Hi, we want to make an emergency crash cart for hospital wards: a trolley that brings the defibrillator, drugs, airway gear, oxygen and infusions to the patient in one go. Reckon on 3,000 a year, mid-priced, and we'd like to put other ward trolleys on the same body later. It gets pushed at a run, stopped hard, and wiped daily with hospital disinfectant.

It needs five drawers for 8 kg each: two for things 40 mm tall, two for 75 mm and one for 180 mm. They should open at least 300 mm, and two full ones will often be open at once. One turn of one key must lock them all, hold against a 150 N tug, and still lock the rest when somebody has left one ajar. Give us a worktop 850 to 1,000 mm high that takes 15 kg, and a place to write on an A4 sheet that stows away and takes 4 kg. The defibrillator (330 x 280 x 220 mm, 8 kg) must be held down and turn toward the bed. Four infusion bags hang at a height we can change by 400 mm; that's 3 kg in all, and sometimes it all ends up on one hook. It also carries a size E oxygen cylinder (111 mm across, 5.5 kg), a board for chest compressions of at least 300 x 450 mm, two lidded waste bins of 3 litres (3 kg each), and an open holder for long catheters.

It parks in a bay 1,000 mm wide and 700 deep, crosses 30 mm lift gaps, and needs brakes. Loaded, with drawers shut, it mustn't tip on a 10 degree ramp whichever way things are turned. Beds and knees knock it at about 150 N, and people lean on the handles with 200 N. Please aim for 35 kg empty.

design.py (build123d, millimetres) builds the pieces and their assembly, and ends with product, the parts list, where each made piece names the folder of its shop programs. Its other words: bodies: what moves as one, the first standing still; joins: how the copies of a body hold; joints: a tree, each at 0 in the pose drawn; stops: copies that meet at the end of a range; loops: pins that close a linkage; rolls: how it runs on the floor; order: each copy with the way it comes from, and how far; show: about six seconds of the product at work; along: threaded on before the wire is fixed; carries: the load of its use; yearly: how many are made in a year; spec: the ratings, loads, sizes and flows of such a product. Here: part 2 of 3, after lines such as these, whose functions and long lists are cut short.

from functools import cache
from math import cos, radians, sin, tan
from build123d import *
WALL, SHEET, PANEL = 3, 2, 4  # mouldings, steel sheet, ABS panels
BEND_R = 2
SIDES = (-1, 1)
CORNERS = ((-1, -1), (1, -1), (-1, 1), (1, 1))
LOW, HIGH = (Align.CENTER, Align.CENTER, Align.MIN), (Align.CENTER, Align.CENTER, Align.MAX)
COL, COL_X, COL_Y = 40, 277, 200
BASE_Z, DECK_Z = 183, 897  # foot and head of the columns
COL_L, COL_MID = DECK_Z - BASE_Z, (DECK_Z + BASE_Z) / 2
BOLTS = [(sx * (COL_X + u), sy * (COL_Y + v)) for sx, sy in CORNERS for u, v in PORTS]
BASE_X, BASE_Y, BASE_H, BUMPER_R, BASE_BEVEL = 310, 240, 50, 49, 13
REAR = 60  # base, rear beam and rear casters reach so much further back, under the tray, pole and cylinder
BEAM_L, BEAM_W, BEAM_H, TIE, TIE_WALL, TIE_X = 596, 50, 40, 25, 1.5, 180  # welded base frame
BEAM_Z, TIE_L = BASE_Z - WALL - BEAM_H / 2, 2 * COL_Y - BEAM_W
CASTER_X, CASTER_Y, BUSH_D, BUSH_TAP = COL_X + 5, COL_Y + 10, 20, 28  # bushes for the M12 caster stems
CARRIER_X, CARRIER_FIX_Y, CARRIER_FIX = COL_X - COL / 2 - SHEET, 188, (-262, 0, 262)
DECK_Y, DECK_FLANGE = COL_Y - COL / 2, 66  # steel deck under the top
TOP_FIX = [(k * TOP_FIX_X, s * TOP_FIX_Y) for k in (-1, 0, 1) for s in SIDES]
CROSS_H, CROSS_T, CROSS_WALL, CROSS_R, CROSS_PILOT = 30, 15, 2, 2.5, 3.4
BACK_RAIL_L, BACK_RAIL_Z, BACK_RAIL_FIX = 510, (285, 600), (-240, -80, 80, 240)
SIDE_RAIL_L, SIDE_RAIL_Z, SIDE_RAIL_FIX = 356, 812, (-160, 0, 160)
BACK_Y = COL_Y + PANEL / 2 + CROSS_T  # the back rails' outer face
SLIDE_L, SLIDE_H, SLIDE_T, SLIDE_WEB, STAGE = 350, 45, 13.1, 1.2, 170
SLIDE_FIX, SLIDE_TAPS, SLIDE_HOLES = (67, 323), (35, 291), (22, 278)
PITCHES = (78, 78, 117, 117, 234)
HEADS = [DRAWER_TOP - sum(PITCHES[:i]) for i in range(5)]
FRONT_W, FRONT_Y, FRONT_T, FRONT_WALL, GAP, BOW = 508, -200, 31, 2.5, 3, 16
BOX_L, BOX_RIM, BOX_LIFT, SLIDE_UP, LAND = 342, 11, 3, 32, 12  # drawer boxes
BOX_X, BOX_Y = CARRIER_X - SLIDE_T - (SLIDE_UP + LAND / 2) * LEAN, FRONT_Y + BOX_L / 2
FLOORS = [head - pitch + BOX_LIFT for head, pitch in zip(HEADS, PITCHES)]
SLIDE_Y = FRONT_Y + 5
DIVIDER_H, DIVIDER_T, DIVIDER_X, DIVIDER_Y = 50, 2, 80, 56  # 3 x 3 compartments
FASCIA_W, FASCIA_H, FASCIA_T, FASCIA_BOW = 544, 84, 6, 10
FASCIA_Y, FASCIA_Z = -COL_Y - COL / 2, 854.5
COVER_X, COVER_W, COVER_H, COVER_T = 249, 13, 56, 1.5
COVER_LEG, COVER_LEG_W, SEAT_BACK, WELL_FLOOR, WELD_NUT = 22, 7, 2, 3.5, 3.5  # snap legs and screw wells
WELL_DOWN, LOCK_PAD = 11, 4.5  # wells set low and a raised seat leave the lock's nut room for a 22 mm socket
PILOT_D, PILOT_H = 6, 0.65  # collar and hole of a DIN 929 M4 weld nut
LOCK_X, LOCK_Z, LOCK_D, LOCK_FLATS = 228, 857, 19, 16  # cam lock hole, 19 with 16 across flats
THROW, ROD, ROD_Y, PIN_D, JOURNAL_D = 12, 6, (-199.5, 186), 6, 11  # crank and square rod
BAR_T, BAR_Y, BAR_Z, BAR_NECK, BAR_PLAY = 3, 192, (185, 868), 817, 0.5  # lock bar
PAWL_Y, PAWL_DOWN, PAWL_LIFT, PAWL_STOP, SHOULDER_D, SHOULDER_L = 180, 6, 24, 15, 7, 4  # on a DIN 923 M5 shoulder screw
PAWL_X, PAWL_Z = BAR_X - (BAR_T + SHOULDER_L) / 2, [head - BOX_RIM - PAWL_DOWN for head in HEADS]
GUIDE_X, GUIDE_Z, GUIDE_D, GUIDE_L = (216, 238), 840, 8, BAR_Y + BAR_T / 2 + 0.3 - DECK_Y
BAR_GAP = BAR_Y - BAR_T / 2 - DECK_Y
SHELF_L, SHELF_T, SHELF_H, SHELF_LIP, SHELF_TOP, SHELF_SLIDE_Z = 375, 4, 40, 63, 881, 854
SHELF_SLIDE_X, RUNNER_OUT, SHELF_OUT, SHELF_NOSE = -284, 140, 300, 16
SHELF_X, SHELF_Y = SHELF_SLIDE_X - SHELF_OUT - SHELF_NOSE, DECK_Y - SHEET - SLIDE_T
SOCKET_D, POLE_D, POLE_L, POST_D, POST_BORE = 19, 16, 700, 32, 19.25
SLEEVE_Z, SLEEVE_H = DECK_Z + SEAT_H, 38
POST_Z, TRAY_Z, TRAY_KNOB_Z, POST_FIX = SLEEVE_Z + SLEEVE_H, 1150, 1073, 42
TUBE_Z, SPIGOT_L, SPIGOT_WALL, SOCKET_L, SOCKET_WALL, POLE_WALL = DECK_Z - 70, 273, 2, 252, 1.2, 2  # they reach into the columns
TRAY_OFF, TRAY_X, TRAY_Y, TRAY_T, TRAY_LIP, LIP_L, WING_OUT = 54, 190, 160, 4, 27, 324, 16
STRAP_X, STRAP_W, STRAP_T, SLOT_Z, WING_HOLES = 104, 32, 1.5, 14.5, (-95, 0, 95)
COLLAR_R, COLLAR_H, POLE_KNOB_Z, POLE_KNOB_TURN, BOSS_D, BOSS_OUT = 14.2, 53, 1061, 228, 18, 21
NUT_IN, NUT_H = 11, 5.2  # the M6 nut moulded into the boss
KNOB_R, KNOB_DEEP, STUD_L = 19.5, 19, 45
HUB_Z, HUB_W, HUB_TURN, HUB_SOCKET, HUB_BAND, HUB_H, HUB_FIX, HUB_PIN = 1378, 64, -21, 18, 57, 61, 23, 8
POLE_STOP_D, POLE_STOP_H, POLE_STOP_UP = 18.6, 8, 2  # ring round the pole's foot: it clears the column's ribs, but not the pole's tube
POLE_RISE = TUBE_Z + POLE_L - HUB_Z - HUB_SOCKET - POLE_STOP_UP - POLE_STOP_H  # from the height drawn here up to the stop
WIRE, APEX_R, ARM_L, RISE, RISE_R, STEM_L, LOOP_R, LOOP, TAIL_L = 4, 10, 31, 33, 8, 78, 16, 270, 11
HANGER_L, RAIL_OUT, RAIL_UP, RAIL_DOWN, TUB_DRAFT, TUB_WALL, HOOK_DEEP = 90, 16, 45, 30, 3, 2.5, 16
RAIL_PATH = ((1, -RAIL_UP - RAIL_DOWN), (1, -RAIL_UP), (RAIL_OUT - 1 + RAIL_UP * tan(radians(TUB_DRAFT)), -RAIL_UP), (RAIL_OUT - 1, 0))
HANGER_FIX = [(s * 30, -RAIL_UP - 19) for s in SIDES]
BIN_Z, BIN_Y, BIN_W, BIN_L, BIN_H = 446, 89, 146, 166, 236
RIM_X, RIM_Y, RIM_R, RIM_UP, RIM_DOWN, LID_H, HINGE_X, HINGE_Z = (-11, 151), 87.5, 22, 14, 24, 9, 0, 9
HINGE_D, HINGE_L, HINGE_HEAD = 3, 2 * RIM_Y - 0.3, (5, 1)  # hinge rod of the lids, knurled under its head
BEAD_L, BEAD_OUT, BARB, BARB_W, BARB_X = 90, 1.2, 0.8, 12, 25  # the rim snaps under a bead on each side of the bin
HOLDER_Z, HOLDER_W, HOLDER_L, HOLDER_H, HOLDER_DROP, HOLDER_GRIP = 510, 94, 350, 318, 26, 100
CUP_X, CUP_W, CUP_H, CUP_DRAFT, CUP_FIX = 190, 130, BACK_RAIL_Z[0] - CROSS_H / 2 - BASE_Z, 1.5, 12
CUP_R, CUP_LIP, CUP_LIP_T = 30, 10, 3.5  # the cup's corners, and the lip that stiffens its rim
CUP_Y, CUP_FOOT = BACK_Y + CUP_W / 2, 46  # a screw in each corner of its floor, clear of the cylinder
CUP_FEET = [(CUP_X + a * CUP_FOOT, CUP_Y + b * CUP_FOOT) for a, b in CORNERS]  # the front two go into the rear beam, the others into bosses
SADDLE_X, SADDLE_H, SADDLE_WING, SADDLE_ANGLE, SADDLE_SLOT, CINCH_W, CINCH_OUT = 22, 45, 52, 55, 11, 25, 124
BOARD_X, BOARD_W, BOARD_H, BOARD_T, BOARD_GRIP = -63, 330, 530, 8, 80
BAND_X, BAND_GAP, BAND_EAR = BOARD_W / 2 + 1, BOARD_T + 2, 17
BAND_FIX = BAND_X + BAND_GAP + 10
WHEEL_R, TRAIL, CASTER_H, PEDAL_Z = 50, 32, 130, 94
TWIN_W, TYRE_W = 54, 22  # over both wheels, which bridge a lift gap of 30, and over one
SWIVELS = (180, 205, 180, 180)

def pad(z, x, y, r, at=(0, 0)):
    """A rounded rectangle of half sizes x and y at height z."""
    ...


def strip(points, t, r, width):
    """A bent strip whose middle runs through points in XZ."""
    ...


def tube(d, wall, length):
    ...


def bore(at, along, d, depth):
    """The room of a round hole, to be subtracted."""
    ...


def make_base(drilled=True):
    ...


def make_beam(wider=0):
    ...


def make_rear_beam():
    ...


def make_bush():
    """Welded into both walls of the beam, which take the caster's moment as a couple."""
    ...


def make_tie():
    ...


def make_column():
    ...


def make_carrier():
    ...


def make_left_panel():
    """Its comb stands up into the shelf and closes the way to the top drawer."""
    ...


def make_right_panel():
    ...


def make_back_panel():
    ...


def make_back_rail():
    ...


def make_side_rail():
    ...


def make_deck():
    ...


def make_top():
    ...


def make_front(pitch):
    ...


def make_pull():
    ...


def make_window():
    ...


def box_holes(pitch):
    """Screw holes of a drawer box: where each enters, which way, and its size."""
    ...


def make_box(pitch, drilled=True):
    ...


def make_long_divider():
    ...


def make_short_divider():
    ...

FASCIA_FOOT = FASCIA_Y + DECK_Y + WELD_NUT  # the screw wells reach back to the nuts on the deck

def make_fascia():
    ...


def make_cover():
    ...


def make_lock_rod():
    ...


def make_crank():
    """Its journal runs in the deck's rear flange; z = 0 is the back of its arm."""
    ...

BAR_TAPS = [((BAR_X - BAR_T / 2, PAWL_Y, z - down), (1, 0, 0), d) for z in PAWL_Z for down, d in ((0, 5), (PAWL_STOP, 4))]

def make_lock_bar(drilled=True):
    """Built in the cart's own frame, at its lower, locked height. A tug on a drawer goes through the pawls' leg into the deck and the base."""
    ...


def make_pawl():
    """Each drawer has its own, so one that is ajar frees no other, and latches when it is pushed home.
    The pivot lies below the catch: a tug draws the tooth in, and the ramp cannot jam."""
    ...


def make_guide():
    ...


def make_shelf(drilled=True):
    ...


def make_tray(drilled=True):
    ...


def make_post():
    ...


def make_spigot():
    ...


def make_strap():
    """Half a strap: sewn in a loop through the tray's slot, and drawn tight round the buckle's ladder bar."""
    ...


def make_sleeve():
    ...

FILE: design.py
def make_knob():
    """Moulded over the head of its M6 screw, whose shank points to -z."""
    with BuildPart() as p:
        with BuildSketch(Plane.XZ):
            with BuildLine():
                boss = Polyline((0, 7), (0, -9), (6, -9), (6.3, -3), (8.4, -1), (8.6, 1.5))
                inside = RadiusArc(boss @ 1, (16, -9), 13)
                rim = Polyline(inside @ 1, (16.3, -KNOB_DEEP), (KNOB_R, -KNOB_DEEP), (KNOB_R - 0.3, -9))
                dome = RadiusArc(rim @ 1, (4, 7), -16.5)
                Line(dome @ 1, (0, 7))
            make_face()
        revolve(axis=Axis.Z)
        with PolarLocations(KNOB_R + 0.3, 24, 7.5), Locations((0, 0, -KNOB_DEEP)):  # flutes
            Cone(0.9, 1.3, 20, align=LOW, mode=Mode.SUBTRACT)
        add(make_stud(), mode=Mode.SUBTRACT)
    return p.part


# ---- IV pole
def make_socket():
    with BuildPart() as p:
        add(tube(SOCKET_D, SOCKET_WALL, SOCKET_L))
        add(bore((0, 0, POLE_KNOB_Z - TUBE_Z), (1, 0, 0), 7, SOCKET_D), mode=Mode.SUBTRACT)
    return p.part


def make_collar_nut():
    return Plane((NUT_IN, 0, POLE_KNOB_Z - POST_Z), (0, 0, 1), (1, 0, 0)) * nut(6, 10, NUT_H)


def collar_passage():
    with BuildPart(Plane((SOCKET_D / 2 - 1, 0, POLE_KNOB_Z - POST_Z), z_dir=(1, 0, 0))) as p:
        Cylinder(3, BOSS_OUT, align=LOW)
        with Locations((0, 0, NUT_IN + NUT_H - SOCKET_D / 2 + 1)):
            Cone(3.2, 3.4, BOSS_OUT, align=LOW)
    return p.part


def make_collar():
    z = POLE_KNOB_Z - POST_Z
    with BuildPart() as p:
        Cone(COLLAR_R - 0.4, COLLAR_R, z, align=LOW)
        with Locations((0, 0, z)):
            Cone(COLLAR_R, COLLAR_R - 0.3, COLLAR_H - z, align=LOW)
        fillet(edges().sort_by(Axis.Z)[-1], 2)
        add(bore((0, 0, z), (1, 0, 0), BOSS_D, BOSS_OUT))
        Cone(SOCKET_D / 2 + 0.6, SOCKET_D / 2 + 0.15, TUBE_Z + SOCKET_L - POST_Z + 0.8, align=LOW, mode=Mode.SUBTRACT)
        Hole(POLE_D / 2 + 0.2)
        add([make_collar_nut(), collar_passage()], mode=Mode.SUBTRACT)
    return p.part


def make_pole_stop():
    return tube(POLE_STOP_D, (POLE_STOP_D - POLE_D) / 2 - 0.05, POLE_STOP_H)


def make_pole():
    with BuildPart() as p:
        add(tube(POLE_D, POLE_WALL, POLE_L))
        add(bore((0, 0, POLE_L - HUB_SOCKET + HUB_PIN), (0, 1, 0), 2.3, POLE_D), mode=Mode.SUBTRACT)
    return p.part


def make_hub(drilled=True):
    half = HUB_W / 2
    with BuildPart() as room:
        loft([pad(HUB_SOCKET + 2.5, 12, 12, 9), pad(HUB_BAND, half - 3, half - 3, 6), pad(HUB_H, half - 2.8, half - 2.8, 6)], ruled=True)
        with BuildSketch(Plane.XY.offset(HUB_BAND)):  # ribs under the hooks
            for angle in (45, 135):
                Rectangle(2 * HUB_W, 1.8, rotation=angle)
        extrude(amount=-HUB_BAND, taper=-0.6, mode=Mode.SUBTRACT)
        with PolarLocations(HUB_FIX, 4), Locations((0, 0, HUB_BAND - 4)):
            Cone(6.2, 5.3, 30, align=HIGH, mode=Mode.SUBTRACT)
    with BuildPart() as p:
        Cone(11.5, 11.8, 16, align=LOW)
        loft([pad(16, 12, 12, 11.5), pad(HUB_BAND, half, half, 8), pad(HUB_H, half - 0.2, half - 0.2, 8)], ruled=True)
        add(room.part, mode=Mode.SUBTRACT)
        Cone(POLE_D / 2 + 0.3, POLE_D / 2 + 0.12, HUB_SOCKET, align=LOW, mode=Mode.SUBTRACT)
        with PolarLocations(HUB_FIX, 4), Locations((0, 0, HUB_BAND - 6.5)):
            Cone(4, 3.3, 30, align=HIGH, mode=Mode.SUBTRACT)
            Hole(1.7)
        with BuildSketch(Plane.XY.offset(HUB_BAND)):  # a notch for a hook in each corner
            with PolarLocations(half * 1.3, 4, 45):
                Rectangle(16, WIRE + 0.3)
        extrude(amount=WIRE, taper=-2, mode=Mode.SUBTRACT)
        if drilled:  # for the screw that holds it on the pole
            add(bore((0, 0, HUB_PIN), (0, 1, 0), 3.2, 15), mode=Mode.SUBTRACT)
    return p.part


def make_hub_cap():
    drop = HUB_H - HUB_BAND + 4
    with BuildPart() as p:
        extrude(pad(0, HUB_W / 2 - 0.2, HUB_W / 2 - 0.2, 8), WALL, taper=3)
        fillet(edges().group_by(Axis.Z)[-1], 1.5)
        with PolarLocations(HUB_FIX, 4), Locations((0, 0, -drop)):
            Cone(3, 3.2, drop, align=LOW)
            Cone(1.2, 1.05, drop + 0.5, align=LOW, mode=Mode.SUBTRACT)
    return p.part


def hook_path():
    """One wire makes two hooks; this is the arm along x, from the bend at the middle outward."""
    with BuildLine(Plane.XZ) as arm:
        run = Line((APEX_R, 0), (APEX_R + ARM_L, 0))
        rise = JernArc(run @ 1, run % 1, RISE_R, RISE)
        stem = Line(rise @ 1, rise @ 1 + (rise % 1) * STEM_L)
        eye = JernArc(stem @ 1, stem % 1, LOOP_R, -LOOP)
        Line(eye @ 1, eye @ 1 + (eye % 1) * TAIL_L)
    return arm.wire()


def make_hooks():
    arm = hook_path()
    with BuildPart() as p:
        with BuildLine() as path:
            CenterArc((APEX_R, APEX_R), APEX_R, 180, 90)
            add([arm, arm.rotate(Axis.Z, 90)])
        with BuildSketch(path.wire() ^ 0):
            Circle(WIRE / 2)
        sweep(path=path.wire())
    return p.part


# ---- Hangers and what hangs on them; x = 0 is the back wall, z = 0 the top edge
def make_hanger():
    with BuildPart() as p:
        add(strip(RAIL_PATH, SHEET, BEND_R, HANGER_L))
        add([bore((0, y, z), (1, 0, 0), 5.5, SHEET) for y, z in HANGER_FIX], mode=Mode.SUBTRACT)
    return p.part


def tub(width, length, height, r, front_draft, hook=HANGER_L):
    """An open tub; along its back a hooked lip with closed ends fits over the hanger."""
    back, front = height * tan(radians(TUB_DRAFT)), height * tan(radians(front_draft))
    with BuildPart() as p:
        for w, mode in ((0, Mode.ADD), (TUB_WALL, Mode.SUBTRACT)):
            with BuildPart(mode=mode):
                loft([pad(w - height, (width - back - front) / 2 - w, length / 2 - back - w, r - 4 - w, ((width + back - front) / 2, 0)),
                      pad(0, width / 2 - w, length / 2 - w, r - w, (width / 2, 0))])
                fillet(edges().group_by(Axis.Z)[0], 6 - w)
        extrude(pad(0, 4.1, hook / 2 + 3.3, 1, (-2.1, 0)), -HOOK_DEEP, taper=1)
        loft([pad(-TUB_WALL, 1.3, hook / 2 + 0.5, 0.3, (-1.15, 0)), pad(-HOOK_DEEP, 1.85, hook / 2 + 0.8, 0.3, (-0.9, 0))], mode=Mode.SUBTRACT)
    return p.part


def make_bin():
    with BuildPart() as p:
        add(tub(BIN_W, BIN_L, BIN_H, 18, 5))
        with Locations(*[(BIN_W / 2, s * BIN_L / 2) for s in SIDES]):
            Box(BEAD_L, 2 * BEAD_OUT, TUB_WALL, align=HIGH)
    return p.part


HOLDER_RIM = ((-20, 0), (8, 0), (HOLDER_W + 8, -HOLDER_DROP - 3))


def make_holder():
    with BuildPart() as p:
        add(tub(HOLDER_W, HOLDER_L, HOLDER_H, 16, 6, 2 * HOLDER_GRIP + HANGER_L))
        with BuildSketch(Plane.XZ):
            Polygon(*HOLDER_RIM[1:], (HOLDER_W + 8, 5), (8, 5), align=None)
        extrude(amount=HOLDER_L, both=True, mode=Mode.SUBTRACT)
    return p.part


def rim_plan(z, inset, back=RIM_X[0]):
    with BuildSketch(Plane.XY.offset(z)) as s:
        with Locations((back + inset, 0)):
            Rectangle(RIM_X[1] - back - 2 * inset, 2 * (RIM_Y - inset), align=(Align.MIN, Align.CENTER))
        fillet(vertices().group_by(Axis.X)[-1], RIM_R - inset)
        fillet(vertices().group_by(Axis.X)[0], 6 - inset / 2)
    return s.sketch


BARB_Y, BARB_Z = BIN_L / 2 + BEAD_OUT - BARB, -TUB_WALL - 0.3


def barb_windows():
    """Through these the mould forms the barbs' catch faces."""
    with BuildPart() as p:
        with BuildSketch(Plane.XY.offset(BARB_Z)):
            with Locations(*[(BIN_W / 2 + a * BARB_X, b * (RIM_Y - 4.5)) for a, b in CORNERS]):
                Rectangle(BARB_W + 1, 3)
        extrude(amount=TUB_WALL - BARB_Z, taper=-3)
    return p.part


def make_rim(drilled=True):
    with BuildPart() as p:
        for height in (RIM_UP, -RIM_DOWN):
            extrude(rim_plan(0, 0), height, taper=1)
        extrude(rim_plan(TUB_WALL, 2.7), RIM_UP, taper=-1, mode=Mode.SUBTRACT)
        extrude(rim_plan(0, 3), -RIM_DOWN, taper=-1, mode=Mode.SUBTRACT)
        extrude(pad(0, BIN_W / 2 - 5, BIN_L / 2 - 5, 14, (BIN_W / 2, 0)), TUB_WALL, mode=Mode.SUBTRACT)
        extrude(pad(RIM_UP - LID_H, 20, RIM_Y + 5, 1, (RIM_X[1] - RIM_R + 20, 0)), RIM_UP, taper=-10, mode=Mode.SUBTRACT)  # the lid laps over the front
        for s in SIDES:
            with BuildSketch(Plane.YZ.offset(BIN_W / 2 + s * BARB_X)):
                Polygon((RIM_Y - 2.5, BARB_Z), (BARB_Y, BARB_Z), (BARB_Y, BARB_Z - 0.6), (RIM_Y - 2.5, BARB_Z - 5), align=None)
                mirror(about=Plane.YZ)
            extrude(amount=BARB_W / 2, both=True)
        add(barb_windows(), mode=Mode.SUBTRACT)
        if drilled:
            add(bore((HINGE_X, -RIM_Y, HINGE_Z), (0, 1, 0), 2.9, 2 * RIM_Y), mode=Mode.SUBTRACT)
    return p.part


LID_Y = RIM_Y - 3.3


def make_lid(drilled=True):
    with BuildPart() as p:
        for w, mode in ((0, Mode.ADD), (2, Mode.SUBTRACT)):
            with BuildPart(mode=mode):
                with BuildSketch(Plane.XY.offset(RIM_UP - LID_H)):
                    with Locations((HINGE_X - 4.5 + w, 0)):
                        Rectangle(RIM_X[1] - HINGE_X + 5.5 - 2 * w, 2 * (LID_Y - w), align=(Align.MIN, Align.CENTER))
                    fillet(vertices().group_by(Axis.X)[-1], RIM_R - 2 - w)
                    fillet(vertices().group_by(Axis.X)[0], 4 - w)
                extrude(amount=LID_H - w, taper=1)
                fillet(edges().group_by(Axis.Z)[-1], 2.5 - w)
        if drilled:
            add(bore((HINGE_X, -RIM_Y, HINGE_Z), (0, 1, 0), 3.3, 2 * RIM_Y), mode=Mode.SUBTRACT)
    return p.part


def make_hinge_rod():
    with BuildPart() as p:
        Cylinder(HINGE_D / 2, HINGE_L)
        with Locations((0, 0, HINGE_L / 2)):
            Cylinder(HINGE_HEAD[0] / 2, HINGE_HEAD[1], align=LOW)
    return p.part


# ---- Fittings on the back
CUP_HOLES = [((s * CUP_FIX, -CUP_W / 2, CROSS_H / 2), (0, 1, 0), 4.5) for s in SIDES]
CUP_HOLES += [((x - CUP_X, y - CUP_Y, -CUP_H), (0, 0, 1), 5) for x, y in CUP_FEET]

def make_cup(drilled=True):
    """Its floor is screwed down on the base, and its tab to the lower rail; z = 0 is its rim."""
    with BuildPart() as p:
        extrude(pad(0, CUP_W / 2 + CUP_LIP, (CUP_W + CUP_LIP - 1) / 2, CUP_R + CUP_LIP, (0, (CUP_LIP + 1) / 2)), -CUP_LIP_T, taper=CUP_DRAFT)  # lip on the three free sides
        for w, mode in ((0, Mode.ADD), (WALL, Mode.SUBTRACT)):
            with BuildPart(mode=mode):
                extrude(pad(0, CUP_W / 2 - w, CUP_W / 2 - w, CUP_R - w), w - CUP_H, taper=CUP_DRAFT)
                fillet(edges().group_by(Axis.Z)[0], 6 - w)
        extrude(pad(0, CUP_W / 2 - 31, WALL / 2, 1, (0, (WALL - CUP_W) / 2)), CROSS_H, taper=0.55)
        if drilled:
            add([bore(at, way, d, WALL) for at, way, d in CUP_HOLES], mode=Mode.SUBTRACT)
    return p.part


def on_wing(along, out=0):
    """A point (x, z) so far along the saddle's wing, and so far outside its middle."""
    c, s = cos(radians(SADDLE_ANGLE)), sin(radians(SADDLE_ANGLE))
    return SADDLE_X + along * c + out * s, SHEET / 2 + along * s - out * c


def both_ways(*points):
    return [(-x, z) for x, z in points[::-1]] + list(points)


SADDLE_PATH = both_ways(on_wing(0), on_wing(SADDLE_WING))
BAND_PATH = both_ways((BAND_X, BAND_GAP + SHEET / 2), (BAND_X + BAND_GAP, SHEET / 2), (BAND_X + BAND_GAP + BAND_EAR, SHEET / 2))


def make_saddle():
    """The strap draws the cylinder into this vee."""
    with BuildPart() as p:
        add(strip(SADDLE_PATH, SHEET, BEND_R, SADDLE_H))
        x, z = on_wing(SADDLE_SLOT)
        with Locations(*[Location((s * x, 0, z), (0, -s * SADDLE_ANGLE, 0)) for s in SIDES]):
            Box(5, CINCH_W + 2, 2 * SHEET, mode=Mode.SUBTRACT)
        with GridLocations(2 * CUP_FIX, 1, 2, 1):
            Hole(2.25)
    return p.part

def make_band():
    with BuildPart() as p:
        add(strip(BAND_PATH, SHEET, BEND_R, CROSS_H))
        with GridLocations(2 * BAND_FIX, 1, 2, 1):
            Hole(2.25)
    return p.part


def make_board():
    with BuildPart() as p:
        with BuildSketch():
            RectangleRounded(BOARD_W, BOARD_H, 35, align=(Align.CENTER, Align.MIN))
            with Locations(*[(s * BOARD_GRIP, BOARD_H - 55) for s in SIDES]):  # hand holes
                SlotOverall(120, 40, mode=Mode.SUBTRACT)
        extrude(amount=BOARD_T)
    return p.part


# ---- Bought parts
@cache
def screw(d, length, head_d, head_h):
    with BuildPart() as p:
        Cylinder(head_d / 2, head_h, align=LOW)
        fillet(edges().sort_by(Axis.Z)[-1], 0.6 * head_h if head_h < d else 0.5)
        Cylinder(d / 2, length, align=HIGH)
        with BuildSketch(Plane.XY.offset(head_h)):
            RegularPolygon(0.35 * d, 6)
        extrude(amount=-head_h / 2, mode=Mode.SUBTRACT)
    return p.part


def nut(d, flats, height):
    with BuildPart() as p:
        with BuildSketch():
            RegularPolygon(flats / 2, 6, major_radius=False)
            Circle(d / 2, mode=Mode.SUBTRACT)
        extrude(amount=height)
    return p.part


def lock_nut(d, flats, height, over_all):
    with BuildPart() as p:
        add([nut(d, flats, height), tube(flats - 0.5, (flats - 0.5 - d) / 2, over_all)])
    return p.part


def make_stud():
    with BuildPart() as p:
        with BuildSketch():
            RegularPolygon(5, 6, major_radius=False)
        extrude(amount=4)
        Cylinder(3, STUD_L, align=HIGH)
    return p.part


def make_weld_nut():
    with BuildPart() as p:
        add(nut(4, 9, WELD_NUT))
        Cylinder(PILOT_D / 2 - 0.05, PILOT_H, align=HIGH)
        Hole(2)
    return p.part


def make_shoulder_screw():
    with BuildPart() as p:
        Cylinder(2.5, 7, align=HIGH)
        Cylinder(SHOULDER_D / 2, SHOULDER_L, align=LOW)
        with Locations((0, 0, SHOULDER_L + 2.7)):
            Cylinder(5.5, 2.7, align=HIGH)
            Box(12, 1.2, 1.3, align=HIGH, mode=Mode.SUBTRACT)
    return p.part


def make_cinch():
    """Threaded through the saddle's slots and closed round the cylinder's room."""
    x, z = on_wing(SADDLE_WING + 2, 2)
    path = both_ways((on_wing(SADDLE_SLOT)[0] + 2.4, on_wing(SADDLE_SLOT)[1]), (x, z))
    with BuildPart() as p:
        with BuildSketch(Plane.XZ):
            with BuildLine():
                Polyline(*path)
                ThreePointArc((x, z), (0, CINCH_OUT), (-x, z))
            make_face()
            inside = offset(amount=-STRAP_T / 2, mode=Mode.PRIVATE)
            offset(amount=STRAP_T / 2)
            add(inside, mode=Mode.SUBTRACT)
        extrude(amount=CINCH_W / 2, both=True)
        with Locations((0, 0, CINCH_OUT)):  # its ring
            Box(12, CINCH_W + 8, 4)
    return p.part


def slide_member(length, y, web, half, inner_half, blocks, holes):
    """A channel along x between y[0] and y[1], with stops (x, y, z of two corners) above and below, and holes (x, d)."""
    with BuildPart() as p:
        for x0, x1, y0, y1, z0, z1 in [(0, length, *web, 0, half), (0, length, *y, inner_half, half), *blocks]:
            with Locations((x0, y0, z0)):
                Box(x1 - x0, y1 - y0, z1 - z0, align=Align.MIN)
        mirror(about=Plane.XY)
        add([bore((x, 0, 0), (0, 1, 0), d, SLIDE_T) for x, d in holes], mode=Mode.SUBTRACT)
    return p.part


def make_slide_outer():
    stops = [(SLIDE_L - 2, SLIDE_L, 0, 5, 0, 18), (STAGE, STAGE + 4, 0, 3.5, 7, 11)]
    return slide_member(SLIDE_L, (0, 10), (0, SLIDE_WEB), SLIDE_H / 2, 17.2, stops, [(u, 4.5) for u in (35, *SLIDE_FIX)])


def make_slide_middle():
    end = SLIDE_L - 2
    stops = [(end - 4, end, 1.6, 5, 7, 11), (end - 2, end, 5, 10, 0, 13), (STAGE - 2, STAGE + 2, 5, 8.5, 5, 9)]
    with BuildPart() as p:
        add(slide_member(end, (1.6, 11), (4, 5.2), 17, 12.4, stops, [(u, 10) for u in (*SLIDE_FIX, SLIDE_FIX[0] + RUNNER_OUT)]))
        for x, length in ((20, 10), (44, 14), (110, 28)):  # windows in its web
            with Locations((x, 4.6, 0)):
                Box(length, 2, 11, mode=Mode.SUBTRACT)
    return p.part


def make_slide_inner():
    end = SLIDE_L - 4
    pads = [(u - 5, u + 5, 10 if u in SLIDE_TAPS else 11, SLIDE_T, 0, 5) for u in SLIDE_TAPS + SLIDE_HOLES]
    holes = [(u, 4) for u in SLIDE_TAPS] + [(u, 4.5) for u in SLIDE_HOLES] + [(u, 10) for u in SLIDE_FIX]
    return slide_member(end, (5.6, 12.2), (11, 12.2), 12.2, 10.5, [(end - 4, end, 6, 11, 5, 11), *pads], holes)


def make_lock_body():
    with BuildPart() as p:
        Cylinder(LOCK_D / 2, 26, align=HIGH)
        Box(LOCK_FLATS, LOCK_D, 60, mode=Mode.INTERSECT)
        Cone(12.5, 11, 2.5, align=LOW)
        Hole(7.1)
    return p.part


def make_lock_plug():
    with BuildPart() as p:
        with Locations((0, 0, 2.5)):
            Cylinder(7, 38, align=HIGH)
            with Locations((0, 0, -28.7)):
                Cylinder(7.8, 2, align=HIGH)
            Box(2, 8, 24, align=HIGH, mode=Mode.SUBTRACT)
        with Locations((0, 0, FASCIA_Y - FASCIA_T - ROD_Y[0] + 0.5)):  # square socket in its tail
            Box(ROD + 0.2, ROD + 0.2, 20, align=HIGH, mode=Mode.SUBTRACT)
        with Locations(faces().sort_by(Axis.Z)[0].center()):  # lead-in
            Cone(5, 3, 2, align=LOW, mode=Mode.SUBTRACT)
    return p.part


def make_key_bow():
    with BuildPart() as p:
        Box(5, 24, 26, align=LOW)
        fillet(edges().filter_by(Axis.X), 7)
        add([bore((-3, 0, 21), (1, 0, 0), 5, 6), make_key_blade()], mode=Mode.SUBTRACT)
    return p.part


def make_key_blade():
    with BuildPart() as p:
        with Locations((0, 0, 12)):
            Box(2, 8, 37, align=HIGH)
            Box(2, 14, 8, align=HIGH)
        with Locations(*[(0, 4, -z) for z in (9, 14, 19, 25)]):
            Box(3, 2.5, 2.5, rotation=(45, 0, 0), mode=Mode.SUBTRACT)
    return p.part


def make_buckle():
    with BuildPart() as p:
        Box(STRAP_W + 8, 54, 10)
        fillet(edges().filter_by(Axis.Z), 4)
        with GridLocations(1, 46, 1, 2):
            Box(STRAP_W + 1, 24, 12, mode=Mode.SUBTRACT)
        with GridLocations(1, 43, 1, 2):
            Box(STRAP_W + 2, 10, 6.5)
    return p.part


def make_caster_stem():
    with BuildPart() as p:
        with Locations((0, 0, CASTER_H)):
            Cylinder(26, 4, align=HIGH)
            Cylinder(6, 22, align=HIGH)
            Cylinder(6, 25, align=LOW)
    return p.part


def make_caster_fork(braked):
    with BuildPart() as p:
        with BuildSketch(Plane.XZ):
            with BuildLine():
                shield = ThreePointArc((TRAIL - 41, 32), (TRAIL + 10, 6), (TRAIL + 34, 80))
                Polyline(shield @ 1, (52, 100), (40, 104), (34, CASTER_H - 6), (-20, CASTER_H - 6), (-28, 85), shield @ 0)
            make_face()
        extrude(amount=TWIN_W / 2 + 10.5, both=True)
        fillet(faces().filter_by(Axis.Y).edges(), 4)
        with Locations((0, 0, CASTER_H - 4)):
            Cone(25, 29, 34, align=HIGH)
            Cylinder(6.1, 18.2, align=HIGH, mode=Mode.SUBTRACT)
        add([bore((TRAIL, -(TWIN_W + 1) / 2, WHEEL_R), (0, 1, 0), 2 * WHEEL_R + 4, TWIN_W + 1), bore((TRAIL, -TWIN_W, WHEEL_R), (0, 1, 0), 36.2, 2 * TWIN_W)], mode=Mode.SUBTRACT)
        if braked:
            with Locations((TRAIL + 22, 0, PEDAL_Z + 10)):
                Box(62, TWIN_W + 8, 56, mode=Mode.SUBTRACT)
            add(bore((TRAIL, -TWIN_W, PEDAL_Z), (0, 1, 0), 12.2, 2 * TWIN_W), mode=Mode.SUBTRACT)
    return p.part


def make_caster_wheel():
    """Both wheels of a caster; they turn separately, but are drawn as one."""
    with BuildPart() as tyre:
        Cylinder(WHEEL_R, TYRE_W, rotation=(90, 0, 0))
        fillet(edges().filter_by(GeomType.CIRCLE), 6)
    with BuildPart() as p:
        Cylinder(18, TWIN_W + 22, rotation=(90, 0, 0))
        add([Pos(0, s * (TWIN_W - TYRE_W) / 2, 0) * tyre.part for s in SIDES])
    return p.part


def make_caster_pedal():
    with BuildPart() as p:
        with BuildSketch(Plane.XZ):
            Polygon((-7, -7), (8, -7), (26, 8), (52, 12), (54, 17), (22, 22), (-3, 22), align=None)
        extrude(amount=TWIN_W / 2 + 3.5, both=True)
        Cylinder(6, TWIN_W + 22, rotation=(90, 0, 0))
        add(bore((0, -(TWIN_W + 1) / 2, WHEEL_R - PEDAL_Z), (0, 1, 0), 2 * WHEEL_R + 8, TWIN_W + 1), mode=Mode.SUBTRACT)
        with Locations(*[(x, 0, 22 - (x - 22) / 6.4) for x in range(26, 52, 5)]):  # tread
            Box(2, TWIN_W + 3, 2)
    return p.part


# ---- Places
def put(at, z=(0, 0, 1), x=None):
    return Location(Plane(at, x_dir=x, z_dir=z))


def behind(grip):
    """Where a nut or washer bears, so far down a screw's shank."""
    return Location((0, 0, -grip), (180, 0, 0))


FACING = dict(z=(0, -1, 0), x=(1, 0, 0))
EDGEWISE = dict(z=(1, 0, 0), x=(0, 1, 0))
COLUMNS = [Location((sx * COL_X, sy * COL_Y, COL_MID), (90 - 90 * sy, 90 - 90 * sx, 0)) for sx, sy in CORNERS]
CASTERS = [Location((sx * CASTER_X, sy * CASTER_Y + REAR * (sy > 0), 0), (0, 0, turn)) for (sx, sy), turn in zip(CORNERS, SWIVELS)]
FRONTS = [put((0, FRONT_Y, head - GAP / 2), **FACING) for head in HEADS]
BOXES = [Pos(0, BOX_Y, floor) for floor in FLOORS]
SLIDES = [put((s * CARRIER_X, SLIDE_Y, floor + SLIDE_UP), (0, 0, s), (0, 1, 0)) for floor in FLOORS for s in SIDES]
SHELF_SLIDES = [put((SHELF_SLIDE_X, s * (DECK_Y - SHEET), SHELF_SLIDE_Z), (0, 0, -s), (1, 0, 0)) for s in SIDES]
SHELF = Pos(SHELF_X, 0, SHELF_TOP)
FASCIA = put((0, FASCIA_Y, FASCIA_Z), **FACING)
LOCK = put((LOCK_X, FASCIA_Y - FASCIA_T, LOCK_Z), **FACING)
KEYS = [LOCK * Pos(0, 0, 3.5), LOCK * Location((0, -47, 24.5), (-90, 0, 0))]
KEY_RING, RING_R = LOCK * Pos(0, -11.3, 24.5), 13
GUIDES = [put((x, DECK_Y, GUIDE_Z), (0, 1, 0)) for x in GUIDE_X]
BAR = Pos(0, 0, THROW)
PAWLS = [BAR * put((PAWL_X, PAWL_Y, z), **EDGEWISE) for z in PAWL_Z]
WELLS = [FASCIA * Pos(s * COVER_X, -WELL_DOWN, FASCIA_FOOT) for s in SIDES]
TRAY = Pos(-COL_X, COL_Y, TRAY_Z)
STRAPS = [TRAY * Pos(TRAY_OFF + s * STRAP_X, 0) for s in SIDES]
COLLAR = Location((COL_X, COL_Y, POST_Z), (0, 0, POLE_KNOB_TURN))
KNOB_WAYS = [(-1, 0, 0), (cos(radians(POLE_KNOB_TURN)), sin(radians(POLE_KNOB_TURN)), 0)]
KNOBS = [put(at, way) * Pos(0, 0, STUD_L + d / 2) for at, way, d in zip(((-COL_X, COL_Y, TRAY_KNOB_Z), (COL_X, COL_Y, POLE_KNOB_Z)), KNOB_WAYS, (SOCKET_D, POLE_D))]
HUB = Location((COL_X, COL_Y, HUB_Z), (0, 0, HUB_TURN + 45))
LEFT_WALL, RIGHT_WALL = Location((-COL_X - PANEL / 2, 0, HOLDER_Z), (0, 0, 180)), Pos(COL_X + PANEL / 2, 0, BIN_Z)
HANGERS = [wall * Pos(0, s * y) for wall, y in ((LEFT_WALL, HOLDER_GRIP), (RIGHT_WALL, BIN_Y)) for s in SIDES]
BAND, SADDLE = [put((x, BACK_Y, z), (0, 1, 0), (1, 0, 0)) for x, z in zip((BOARD_X, CUP_X), BACK_RAIL_Z)]
RAIL_SCREWS = ([put((-COL_X - PANEL / 2, y, SIDE_RAIL_Z), (-1, 0, 0)) for y in SIDE_RAIL_FIX]
               + [put((x, COL_Y - PANEL / 2, z), **FACING) for z in BACK_RAIL_Z for x in BACK_RAIL_FIX]
               + [at * Pos(s * x, 0, SHEET) for at, x in ((BAND, BAND_FIX), (SADDLE, CUP_FIX)) for s in SIDES]
               + [put((CUP_X + s * CUP_FIX, BACK_Y + WALL - 0.1, BACK_RAIL_Z[0]), (0, 1, 0)) for s in SIDES])
HUNG = Pos(RAIL_OUT - 0.1, 0, TUB_WALL + 0.05)
BINS = [at * HUNG for at in HANGERS[2:4]]
HANGER_SCREWS = [at * put((SHEET, y, z), (1, 0, 0)) for at in HANGERS for y, z in HANGER_FIX]
BOX_SCREWS = [[box * put(Vector(at) + Vector(way) * (WALL + 0.05), way) for at, way, _ in box_holes(pitch)] for box, pitch in zip(BOXES, PITCHES)]
SLIDE_SCREWS = [at * put((u, SLIDE_WEB, 0), (0, 1, 0)) for at in SLIDES + SHELF_SLIDES for u in SLIDE_FIX]
SHELF_SCREWS = [at * put((u - SHELF_OUT, 11, 0), (0, -1, 0)) for at in SHELF_SLIDES for u in SLIDE_HOLES]

if __name__ == "__main__":
    column, back_rail, tie, carrier, sleeve, knob, stud = make_column(), make_back_rail(), make_tie(), make_carrier(), make_sleeve(), make_knob(), make_stud()
    pull, window, cover, long_divider, short_divider = make_pull(), make_window(), make_cover(), make_long_divider(), make_short_divider()
    front, box = [{pitch: make(pitch) for pitch in set(PITCHES)} for make in (make_front, make_box)]
    outer, middle, inner = make_slide_outer(), make_slide_middle(), make_slide_inner()
    hanger, waste_bin, rim, lid, hinge_rod = make_hanger(), make_bin(), make_rim(), make_lid(), make_hinge_rod()
    stem, wheel, pedal, braked_fork, fork = make_caster_stem(), make_caster_wheel(), make_caster_pedal(), make_caster_fork(True), make_caster_fork(False)
    strap, buckle, hooks, key_bow, blade = make_strap(), make_buckle(), make_hooks(), make_key_bow(), make_key_blade()
    m4, m5, m4_nut, m5_nut = screw(4, 8, 7.6, 2.2), screw(5, 16, 9.5, 2.75), lock_nut(4, 7, 3.2, 5), lock_nut(5, 8, 4.7, 6.2)
    bush, spacer, weld_nut, washer = make_bush(), tube(12, 2.8, WALL), make_weld_nut(), tube(10, 2.35, 1)
    guide, guide_washer, pawl, shoulder_screw = make_guide(), tube(12, 3.85, 1), make_pawl(), make_shoulder_screw()
    assembly = Compound(children=[
        Pos(0, 0, BASE_Z - BASE_H) * make_base(),  # Base-1
        Location((0, -COL_Y, BEAM_Z), (0, 0, 180)) * make_beam(),  # Beam-1
        Pos(0, COL_Y + REAR / 2, BEAM_Z) * make_rear_beam(),  # Rear beam-1
        *[Location((s * TIE_X, 0, BEAM_Z), (0, 0, 90)) * tie for s in SIDES],  # Tie
        *[at * Pos(0, 0, CASTER_H) * bush for at in CASTERS],  # Caster bush
        *[Pos(x, y, BASE_Z - WALL) * spacer for x, y in BOLTS],  # Spacer
        *[at * stem for at in CASTERS],  # Caster stem
        *[at * braked_fork for at in CASTERS[:2]],  # Braked fork
        *[at * fork for at in CASTERS[2:]],  # Plain fork
        *[at * Pos(TRAIL, 0, WHEEL_R) * wheel for at in CASTERS],  # Wheel
        *[at * Pos(TRAIL, 0, PEDAL_Z) * pedal for at in CASTERS[:2]],  # Pedal
        *[at * column for at in COLUMNS],  # Column
        *[put((x, y, BASE_Z - WALL - SHEET), (0, 0, -1)) * screw(6, 25, 10, 6) for x, y in BOLTS],  # Foot bolt
        *[put((sx * (CARRIER_X + SHEET / 2), 0, 0), (sy, 0, 0), (0, sy, 0)) * Pos(0, 0, -SHEET / 2) * carrier for sx, sy in CORNERS],  # Carrier
        *[put((sx * CARRIER_X, sy * CARRIER_FIX_Y, COL_MID + z), (-sx, 0, 0)) * screw(4.2, 9.5, 8, 3.4) for sx, sy in CORNERS for z in CARRIER_FIX],  # Carrier screw
        put((-COL_X - PANEL / 2, 0, 0), **EDGEWISE) * make_left_panel(),  # Left panel-1
        put((COL_X - PANEL / 2, 0, 0), **EDGEWISE) * make_right_panel(),  # Right panel-1
        put((0, COL_Y + PANEL / 2, 0), **FACING) * make_back_panel(),  # Back panel-1

        Location((PANEL / 2 + CROSS_T / 2 - COL_X, 0, SIDE_RAIL_Z), (0, 0, -90)) * make_side_rail(),  # Side rail-1
        *[Pos(0, BACK_Y - CROSS_T / 2, z) * back_rail for z in BACK_RAIL_Z],  # Back rail
        *[at * screw(4.2, 9.5, 8, 3.4) for at in RAIL_SCREWS],  # Rail screw
        Pos(0, 0, DECK_Z) * make_deck(),  # Deck-1
        *[Pos(x, y, DECK_Z + SHEET) * screw(6, 20, 10.5, 3.3) for x, y in BOLTS],  # Deck bolt
        Pos(0, 0, DECK_Z) * make_top(),  # Top-1
        *[put((x, y, DECK_Z), (0, 0, -1)) * screw(4.2, 16, 8, 3.4) for x, y in TOP_FIX],  # Top screw
        *[at * outer for at in SLIDES + SHELF_SLIDES],  # Slide outer
        *[at * middle for at in SLIDES + [at * Pos(-RUNNER_OUT, 0) for at in SHELF_SLIDES]],  # Slide middle
        *[at * inner for at in SLIDES + [at * Pos(-SHELF_OUT, 0) for at in SHELF_SLIDES]],  # Slide inner
        *[at * screw(4, 10, 7.6, 2.2) for at in SLIDE_SCREWS],  # Slide screw
        *[at * behind(SLIDE_WEB + SHEET) * m4_nut for at in SLIDE_SCREWS],  # Slide nut
        *[at * box[PITCHES[0]] for at in BOXES[:2]],  # Small box
        *[at * box[PITCHES[2]] for at in BOXES[2:4]],  # Medium box
        BOXES[4] * box[PITCHES[4]],  # Large box-1
        *[at * front[PITCHES[0]] for at in FRONTS[:2]],  # Small front
        *[at * front[PITCHES[2]] for at in FRONTS[2:4]],  # Medium front
        FRONTS[4] * front[PITCHES[4]],  # Large front-1
        *[at * pull for at in FRONTS],  # Pull
        *[at * window for at in FRONTS],  # Label window
        *[at * m4 for ats in BOX_SCREWS for at in ats[:4]],  # Box screw
        *[at * screw(3.5, 16, 6.6, 2.9) for ats in BOX_SCREWS for at in ats[4:]],  # Front screw
        *[at * put((0, s * DIVIDER_Y, WALL + DIVIDER_H / 2), (0, 1, 0), (1, 0, 0)) * long_divider for at in BOXES for s in SIDES],  # Long divider
        *[at * put((s * DIVIDER_X, 0, WALL + DIVIDER_H / 2), **EDGEWISE) * short_divider for at in BOXES for s in SIDES],  # Short divider
        SHELF * make_shelf(),  # Shelf-1
        *[at * screw(4, 12, 7.6, 2.2) for at in SHELF_SCREWS],  # Shelf screw
        *[at * behind(SLIDE_T - 8) * m4_nut for at in SHELF_SCREWS],  # Shelf nut
        FASCIA * make_fascia(),  # Fascia-1

        *[at * Pos(0, 0, -WELD_NUT) * weld_nut for at in WELLS],  # Weld nut
        *[at * Pos(0, 0, WELL_FLOOR) * m4 for at in WELLS],  # Fascia screw
        *[FASCIA * Pos(s * COVER_X, 0, FASCIA_T) * cover for s in SIDES],  # Screw cover
        LOCK * make_lock_body(),  # Lock body-1
        LOCK * Pos(0, 0, -LOCK_PAD - 3) * nut(LOCK_D, 22, 3),  # Lock nut-1
        LOCK * make_lock_plug(),  # Lock plug-1
        *[at * key_bow for at in KEYS],  # Key bow
        *[at * blade for at in KEYS],  # Key blade
        KEY_RING * Torus(RING_R, 0.6),  # Key ring-1
        put((LOCK_X, ROD_Y[1], LOCK_Z), **FACING) * make_lock_rod(),  # Lock rod-1
        put((LOCK_X, DECK_Y + BAR_GAP - BAR_PLAY, LOCK_Z), **FACING) * Rot(0, 0, -90) * make_crank(),  # Crank-1
        BAR * make_lock_bar(),  # Lock bar-1
        *[at * pawl for at in PAWLS],  # Pawl
        *[BAR * put(at, (-1, 0, 0)) * shoulder_screw for at, _, _ in BAR_TAPS[::2]],  # Pawl screw
        *[BAR * put(at, way) * Pos(0, 0, BAR_T) * m4 for at, way, _ in BAR_TAPS[1::2]],  # Stop screw
        *[at * guide for at in GUIDES],  # Guide
        *[at * Pos(0, 0, GUIDE_L) * guide_washer for at in GUIDES],  # Guide washer
        *[at * Pos(0, 0, GUIDE_L + 1) * screw(4, 25, 7.6, 2.2) for at in GUIDES],  # Guide screw
        *[at * behind(SHEET) * m4_nut for at in GUIDES],  # Guide nut
        Pos(-COL_X, COL_Y, TUBE_Z) * make_spigot(),  # Spigot-1
        Location((COL_X, COL_Y, TUBE_Z), (0, 0, POLE_KNOB_TURN)) * make_socket(),  # Pole socket-1
        *[Pos(s * COL_X, COL_Y, SLEEVE_Z) * sleeve for s in SIDES],  # Sleeve
        Pos(-COL_X, COL_Y, POST_Z) * make_post(),  # Post-1
        TRAY * make_tray(),  # Tray-1
        TRAY * put((0, 19.35, -POST_FIX), (0, 1, 0)) * screw(5, 10, 9.5, 2.75),  # Tray screw-1
        *[at * Rot(0, 0, 90 * s) * strap for at in STRAPS for s in SIDES],  # Strap
        *[at * Pos(0, 0, 42) * buckle for at in STRAPS],  # Buckle
        *[at * knob for at in KNOBS],  # Knob
        *[at * stud for at in KNOBS],  # Knob screw
        COLLAR * make_collar(),  # Collar-1
        COLLAR * put((NUT_IN, 0, POLE_KNOB_Z - POST_Z), (1, 0, 0), (0, 0, 1)) * nut(6, 10, NUT_H),  # Collar nut-1
        HUB * Pos(0, 0, HUB_SOCKET - POLE_L) * make_pole(),  # Pole-1
        HUB * Pos(0, 0, HUB_SOCKET - POLE_L + POLE_STOP_UP) * make_pole_stop(),  # Pole stop-1
        HUB * make_hub(),  # Hub-1
        *[HUB * Location((0, 0, HUB_BAND + WIRE / 2), (0, 0, turn)) * hooks for turn in (45, 225)],  # Hook pair
        HUB * Pos(0, 0, HUB_H) * make_hub_cap(),  # Hub cap-1
        *[HUB * Rot(0, 0, 90 * k) * put((HUB_FIX, 0, HUB_BAND - 6.5), (0, 0, -1)) * screw(2.9, 9.5, 5.5, 2.4) for k in range(4)],  # Hub screw
        HUB * put((0, 11.7, HUB_PIN), (0, 1, 0)) * screw(2.9, 9.5, 5.5, 2.4),  # Hub screw-5
        *[at * hanger for at in HANGERS],  # Hanger
        *[at * m5 for at in HANGER_SCREWS],  # Hanger screw
        *[at * behind(SHEET + PANEL) * washer for at in HANGER_SCREWS],  # Hanger washer
        *[at * behind(SHEET + PANEL + 1) * m5_nut for at in HANGER_SCREWS],  # Hanger nut
        LEFT_WALL * HUNG * make_holder(),  # Side holder-1
        *[at * waste_bin for at in BINS],  # Bin
        *[at * rim for at in BINS],  # Bin rim
        *[at * lid for at in BINS],  # Bin lid
        *[at * put((HINGE_X, 0, HINGE_Z), **FACING) * hinge_rod for at in BINS],  # Hinge rod
        Pos(CUP_X, CUP_Y, BASE_Z + CUP_H) * make_cup(),  # Cylinder cup-1
        *[Pos(x, y, BASE_Z + WALL) * screw(4.2, 16, 8, 3.4) for x, y in CUP_FEET],  # Cup screw
        SADDLE * make_saddle(),  # Cylinder saddle-1
        SADDLE * make_cinch(),  # Cylinder strap-1
        BAND * make_band(),  # Board band-1
        put((BOARD_X, BACK_Y + BOARD_T, BASE_Z), **FACING) * make_board(),  # CPR board-1
    ])


def made(folder, material, finish, **more):
    return {"folder": folder, "material": material, "finish": finish, **more}


def copies(name, first, last=None):
    """Copies 1 to first, or first to last."""
    return [f"{name}-{k}" for k in (range(first, last + 1) if last else range(1, first + 1))]


def step(names, way, travel, **more):
    return {"put": [names] if isinstance(names, str) else names, "from": list(way), "travel": travel, **more}


def joint(name, kind, on, at, axis, span=None, **more):
    return {"name": name, "type": kind, "on": on, "moves": name, "at": list(at), "axis": list(axis), **({"range": span} if span else {}), **more}


BLUE, GREY, BEIGE, RED = "#4f7fe0 plastic", "#a9a79e plastic", "#aaa397 plastic", "#b81e2a plastic"
STEEL, MILD, STAINLESS, ALUMINIUM = "steel DC01", "mild steel S235", "stainless steel 304", "aluminium 6063-T6"
SLIDE = {"bought": "three-section ball slide 350 x 45 with hold-in detent, 35 kg a pair", "finish": "blackened steel", "material": STEEL}
CASTER = {"bought": "medical twin-wheel swivel caster 100 mm, M12 x 25 stem with locking patch, 80 kg; the front pair with total brake", "material": "PA6"}
CAM_LOCK = {"bought": "quarter-turn cam lock 19 mm with square drive socket, nut and two keys", "material": "zinc", "finish": "chrome"}
UP, DOWN, LEFT, RIGHT, FORE, AFT = (0, 0, 1), (0, 0, -1), (-1, 0, 0), (1, 0, 0), (0, -1, 0), (0, 1, 0)
SIZES = ("Small {}-1", "Small {}-2", "Medium {}-1", "Medium {}-2", "Large {}-1")
FORKS = copies("Braked fork", 2) + copies("Plain fork", 2)
BEAMS = ("Beam-1", "Rear beam-1")

pieces = {
    "Base": made("base", "ABS", BLUE),
    "Beam": made("beam", MILD, "grey paint"),
    "Rear beam": made("rear_beam", MILD, "grey paint"),
    "Tie": made("tie", MILD, "grey paint"),
    "Caster bush": made("caster_bush", MILD, "grey paint"),
    "Column": made("column", ALUMINIUM, "anodised aluminium"),
    "Carrier": made("carrier", STEEL, "zinc steel"),
    "Left panel": made("left_panel", "ABS", GREY),
    "Right panel": made("right_panel", "ABS", GREY),
    "Back panel": made("back_panel", "ABS", GREY),
    "Side rail": made("side_rail", ALUMINIUM, "anodised aluminium"),
    "Back rail": made("back_rail", ALUMINIUM, "anodised aluminium"),
    "Deck": made("deck", MILD, "zinc steel"),
    "Top": made("top", "ABS", BLUE),
    **{f"{size} {part}": made(f"{size.lower()}_{part}", "ABS", GREY) for size in ("Small", "Medium", "Large") for part in ("box", "front")},
    "Pull": made("pull", "ABS", RED),
    "Label window": made("label_window", "PC", "clear"),
    "Long divider": made("long_divider", "ABS", GREY),
    "Short divider": made("short_divider", "ABS", GREY),
    "Shelf": made("shelf", "ABS", "#c9c7c0 plastic"),
    "Fascia": made("fascia", "ABS", GREY),  # pad-printed: "Never open more than two full drawers"
    "Screw cover": made("screw_cover", "ABS", GREY),
    "Lock rod": made("lock_rod", MILD, "zinc steel"),
    "Crank": made("crank", "acetal (POM)", "white plastic"),
    "Lock bar": made("lock_bar", MILD, "zinc steel"),
    "Pawl": made("pawl", STEEL, "zinc steel"),
    "Guide": made("guide", "acetal (POM)", "white plastic"),
    "Spigot": made("spigot", MILD, "zinc steel"),
    "Pole socket": made("pole_socket", "structural steel S355", "zinc steel"),
    "Sleeve": made("sleeve", "ABS", BLUE),
    "Post": made("post", STAINLESS, "polished stainless steel"),
    "Tray": made("tray", "ABS", "#b4b3b0 plastic"),
    "Strap": made("strap", "fabric", "black fabric"),
    "Knob": made("knob", "ABS", GREY),
    "Collar": made("collar", "PA6-GF30", BLUE),
    "Pole": made("pole", STAINLESS, "polished stainless steel"),
    "Pole stop": made("pole_stop", STAINLESS, "stainless steel"),
    "Hub": made("hub", "ABS", BLUE),
    "Hub cap": made("hub_cap", "ABS", BLUE),
    "Hook pair": made("hook_pair", STAINLESS, "stainless steel"),  # cold-drawn wire, which yields at 450 MPa or more
    "Hanger": made("hanger", STEEL, "grey paint"),
    "Side holder": made("side_holder", "PP", "#a8a8ac plastic"),
    "Bin": made("bin", "PP", BEIGE),
    "Bin rim": made("bin_rim", "PP", BEIGE),
    "Bin lid": made("bin_lid", "PP", BEIGE),
    "Hinge rod": made("hinge_rod", STAINLESS, "stainless steel"),
    "Cylinder cup": made("cylinder_cup", "PP", GREY),
    "Cylinder saddle": made("cylinder_saddle", STEEL, "grey paint"),
    "Board band": made("board_band", STEEL, "grey paint"),
    "CPR board": made("cpr_board", "ABS", "white plastic"),
    "Caster stem": {**CASTER, "finish": "zinc steel", "material": MILD, "grams": 110,
                    "threads": [{"male": True, "d": 12, "pitch": 1.75, "from": [0, 0, CASTER_H], "to": [0, 0, CASTER_H + 25]}]},
    "Braked fork": {**CASTER, "finish": "#eeeee6 plastic", "grams": 260},
    "Plain fork": {**CASTER, "finish": "#eeeee6 plastic", "grams": 260},
    "Wheel": {**CASTER, "finish": "#33353c plastic", "grams": 360},
    "Pedal": {**CASTER, "finish": "black plastic", "grams": 50},
    "Slide outer": {**SLIDE, "grams": 170},
    "Slide middle": {**SLIDE, "grams": 140},
    "Slide inner": {**SLIDE, "grams": 90, "threads": [{"male": False, "d": 4, "pitch": 0.7, "from": [u, SLIDE_T, 0], "to": [u, 10, 0]} for u in SLIDE_TAPS]},
    "Lock body": {**CAM_LOCK, "threads": [{"male": True, "d": LOCK_D, "pitch": 1, "from": [0, 0, 0], "to": [0, 0, -26]}]},
    "Lock nut": {**CAM_LOCK, "threads": [{"male": False, "d": LOCK_D, "pitch": 1, "from": [0, 0, 0], "to": [0, 0, 3]}]},
    "Lock plug": CAM_LOCK,
    "Key blade": {**CAM_LOCK, "material": "nickel silver"},
    "Key bow": {**CAM_LOCK, "material": "PA6", "finish": "black plastic"},
    "Key ring": {**CAM_LOCK, "material": "spring steel"},
    "Buckle": {"bought": "dual-adjust side-release buckle for 32 mm webbing", "material": "acetal (POM)", "finish": "black plastic",
               "grams": 12},
    "Cylinder strap": {"bought": "hook-and-loop cinch strap 25 x 600", "material": "fabric", "finish": "black fabric", "grams": 15},
    "Pawl screw": {"bought": "shoulder screw DIN 923 M5 x 4 with locking patch", "material": MILD, "finish": "zinc steel",
                   "threads": [{"male": True, "d": 5, "pitch": 0.8, "from": [0, 0, 0], "to": [0, 0, -7]}]},
    "Weld nut": {"bought": "weld nut DIN 929 M4", "material": MILD, "finish": "zinc steel",
                 "threads": [{"male": False, "d": 4, "pitch": 0.7, "from": [0, 0, -PILOT_H], "to": [0, 0, WELD_NUT]}]},
    "Spacer": {"bought": "steel spacer 12 x 6.4 x 3", "material": MILD, "finish": "zinc steel"},
    **{name: {"bought": size} for name, size in {
        "Foot bolt": "ISO4762 M6x25 with locking patch", "Deck bolt": "ISO7380 M6x20 with locking patch",
        "Box screw": "ISO7380 M4x8 with locking patch", "Fascia screw": "ISO7380 M4x8 with locking patch", "Tray screw": "ISO7380 M5x10 with locking patch",
        "Slide screw": "ISO7380 M4x10", "Slide nut": "ISO10511 M4", "Shelf screw": "ISO7380 M4x12", "Shelf nut": "ISO10511 M4",
        "Stop screw": "ISO7380 M4x8 with locking patch", "Rail screw": "TAPPING 4.2x9.5", "Cup screw": "TAPPING 4.2x16",
        "Guide screw": "ISO7380 M4x25", "Guide nut": "ISO10511 M4", "Knob screw": "ISO4017 M6x45", "Collar nut": "ISO4032 M6",
        "Hanger screw": "ISO7380 M5x16", "Hanger washer": "ISO7089 M5", "Hanger nut": "ISO7040 M5",
        "Carrier screw": "TAPPING 4.2x9.5", "Top screw": "TAPPING 4.2x16", "Front screw": "TAPPING 3.5x16", "Hub screw": "TAPPING 2.9x9.5"}.items()},
    "Guide washer": {"bought": "large washer ISO 7093 M4", "material": MILD, "finish": "zinc steel"},
}


def drawer(k):
    """The copies that ride with drawer k (1 to 5), less its slides."""
    return {"box": SIZES[k - 1].format("box"), "front": SIZES[k - 1].format("front"), "pull": f"Pull-{k}", "window": f"Label window-{k}",
            "screws": copies("Front screw", 8 * k - 7, 8 * k), "long": copies("Long divider", 2 * k - 1, 2 * k), "short": copies("Short divider", 2 * k - 1, 2 * k)}


def members(kind, k):
    return copies(f"Slide {kind}", 2 * k - 1, 2 * k)


def whole_slide(n):
    return [f"Slide {kind}-{n}" for kind in ("outer", "middle", "inner")]


def hung(name, at):
    # it hangs by its lip and comes right off 14 up; the range ends while the lip still guides it
    return joint(name, "slide", "frame", at.position, UP, [0, HOOK_DEEP - 4], lifts_off=True)


def bent_way(names, *moves, **more):
    return {"put": names, "path": [list(move) for move in moves], **more}


bodies = {
    "frame": ["Base-1"],
    "shelf runner": members("middle", 6),  # each slide's middle member floats between its own stops; a pair moves as one
    "shelf": ["Shelf-1", *members("inner", 6), *copies("Shelf screw", 4), *copies("Shelf nut", 4)],
    "key": ["Lock plug-1", "Key bow-1", "Key blade-1", "Lock rod-1", "Crank-1"],
    "spare key": ["Key ring-1", "Key bow-2", "Key blade-2"],  # it dangles, and the top drawer pushes it aside
    "lock bar": ["Lock bar-1", *copies("Pawl screw", 5), *copies("Stop screw", 5)], "side holder": ["Side holder-1"],
    "tray": ["Post-1", "Tray-1", "Tray screw-1", *copies("Strap", 4), *copies("Buckle", 2)],
    "tray knob": ["Knob-1", "Knob screw-1"],
    "pole knob": ["Knob-2", "Knob screw-2"],
    "pole": ["Pole-1", "Pole stop-1", "Hub-1", "Hub cap-1", *copies("Hook pair", 2), *copies("Hub screw", 5)],
}

joints = [
    joint("shelf runner", "slide", "frame", SHELF.position, LEFT, [-RUNNER_OUT, STAGE - RUNNER_OUT]),
    joint("shelf", "slide", "shelf runner", SHELF.position, LEFT, [RUNNER_OUT - SHELF_OUT, STAGE + RUNNER_OUT - SHELF_OUT]),
    joint("key", "hinge", "frame", LOCK.position, AFT, [-90, 0], holds_by=["Lock plug-1", "Lock body-1"]),  # its stops and tumblers are inside the lock
    joint("spare key", "hinge", "key", (KEY_RING * Pos(0, RING_R)).position, LEFT, slack=True),
    joint("lock bar", "slide", "frame", (LOCK_X, BAR_Y, GUIDE_Z), UP, [-THROW, 0]),
    joint("tray", "hinge", "frame", TRAY.position, UP, after={"tray knob": 360}, holds_by=["Knob screw-1", "Spigot-1"], lifts_off=True),
    joint("tray knob", "screw", "tray", KNOBS[0].position, KNOB_WAYS[0], [0, 7 * 360], pitch=1, comes_out=True),
    joint("pole knob", "screw", "frame", KNOBS[1].position, KNOB_WAYS[1], [0, 9 * 360], pitch=1, comes_out=True),
    # the round pole also turns in its socket while the knob is slack
    joint("pole", "slide", "frame", HUB.position, UP, [POST_Z + COLLAR_H - HUB_Z, POLE_RISE], after={"pole knob": 360}, holds_by=["Knob screw-2", "Pole-1"]),
    hung("side holder", LEFT_WALL),
]
stops = []
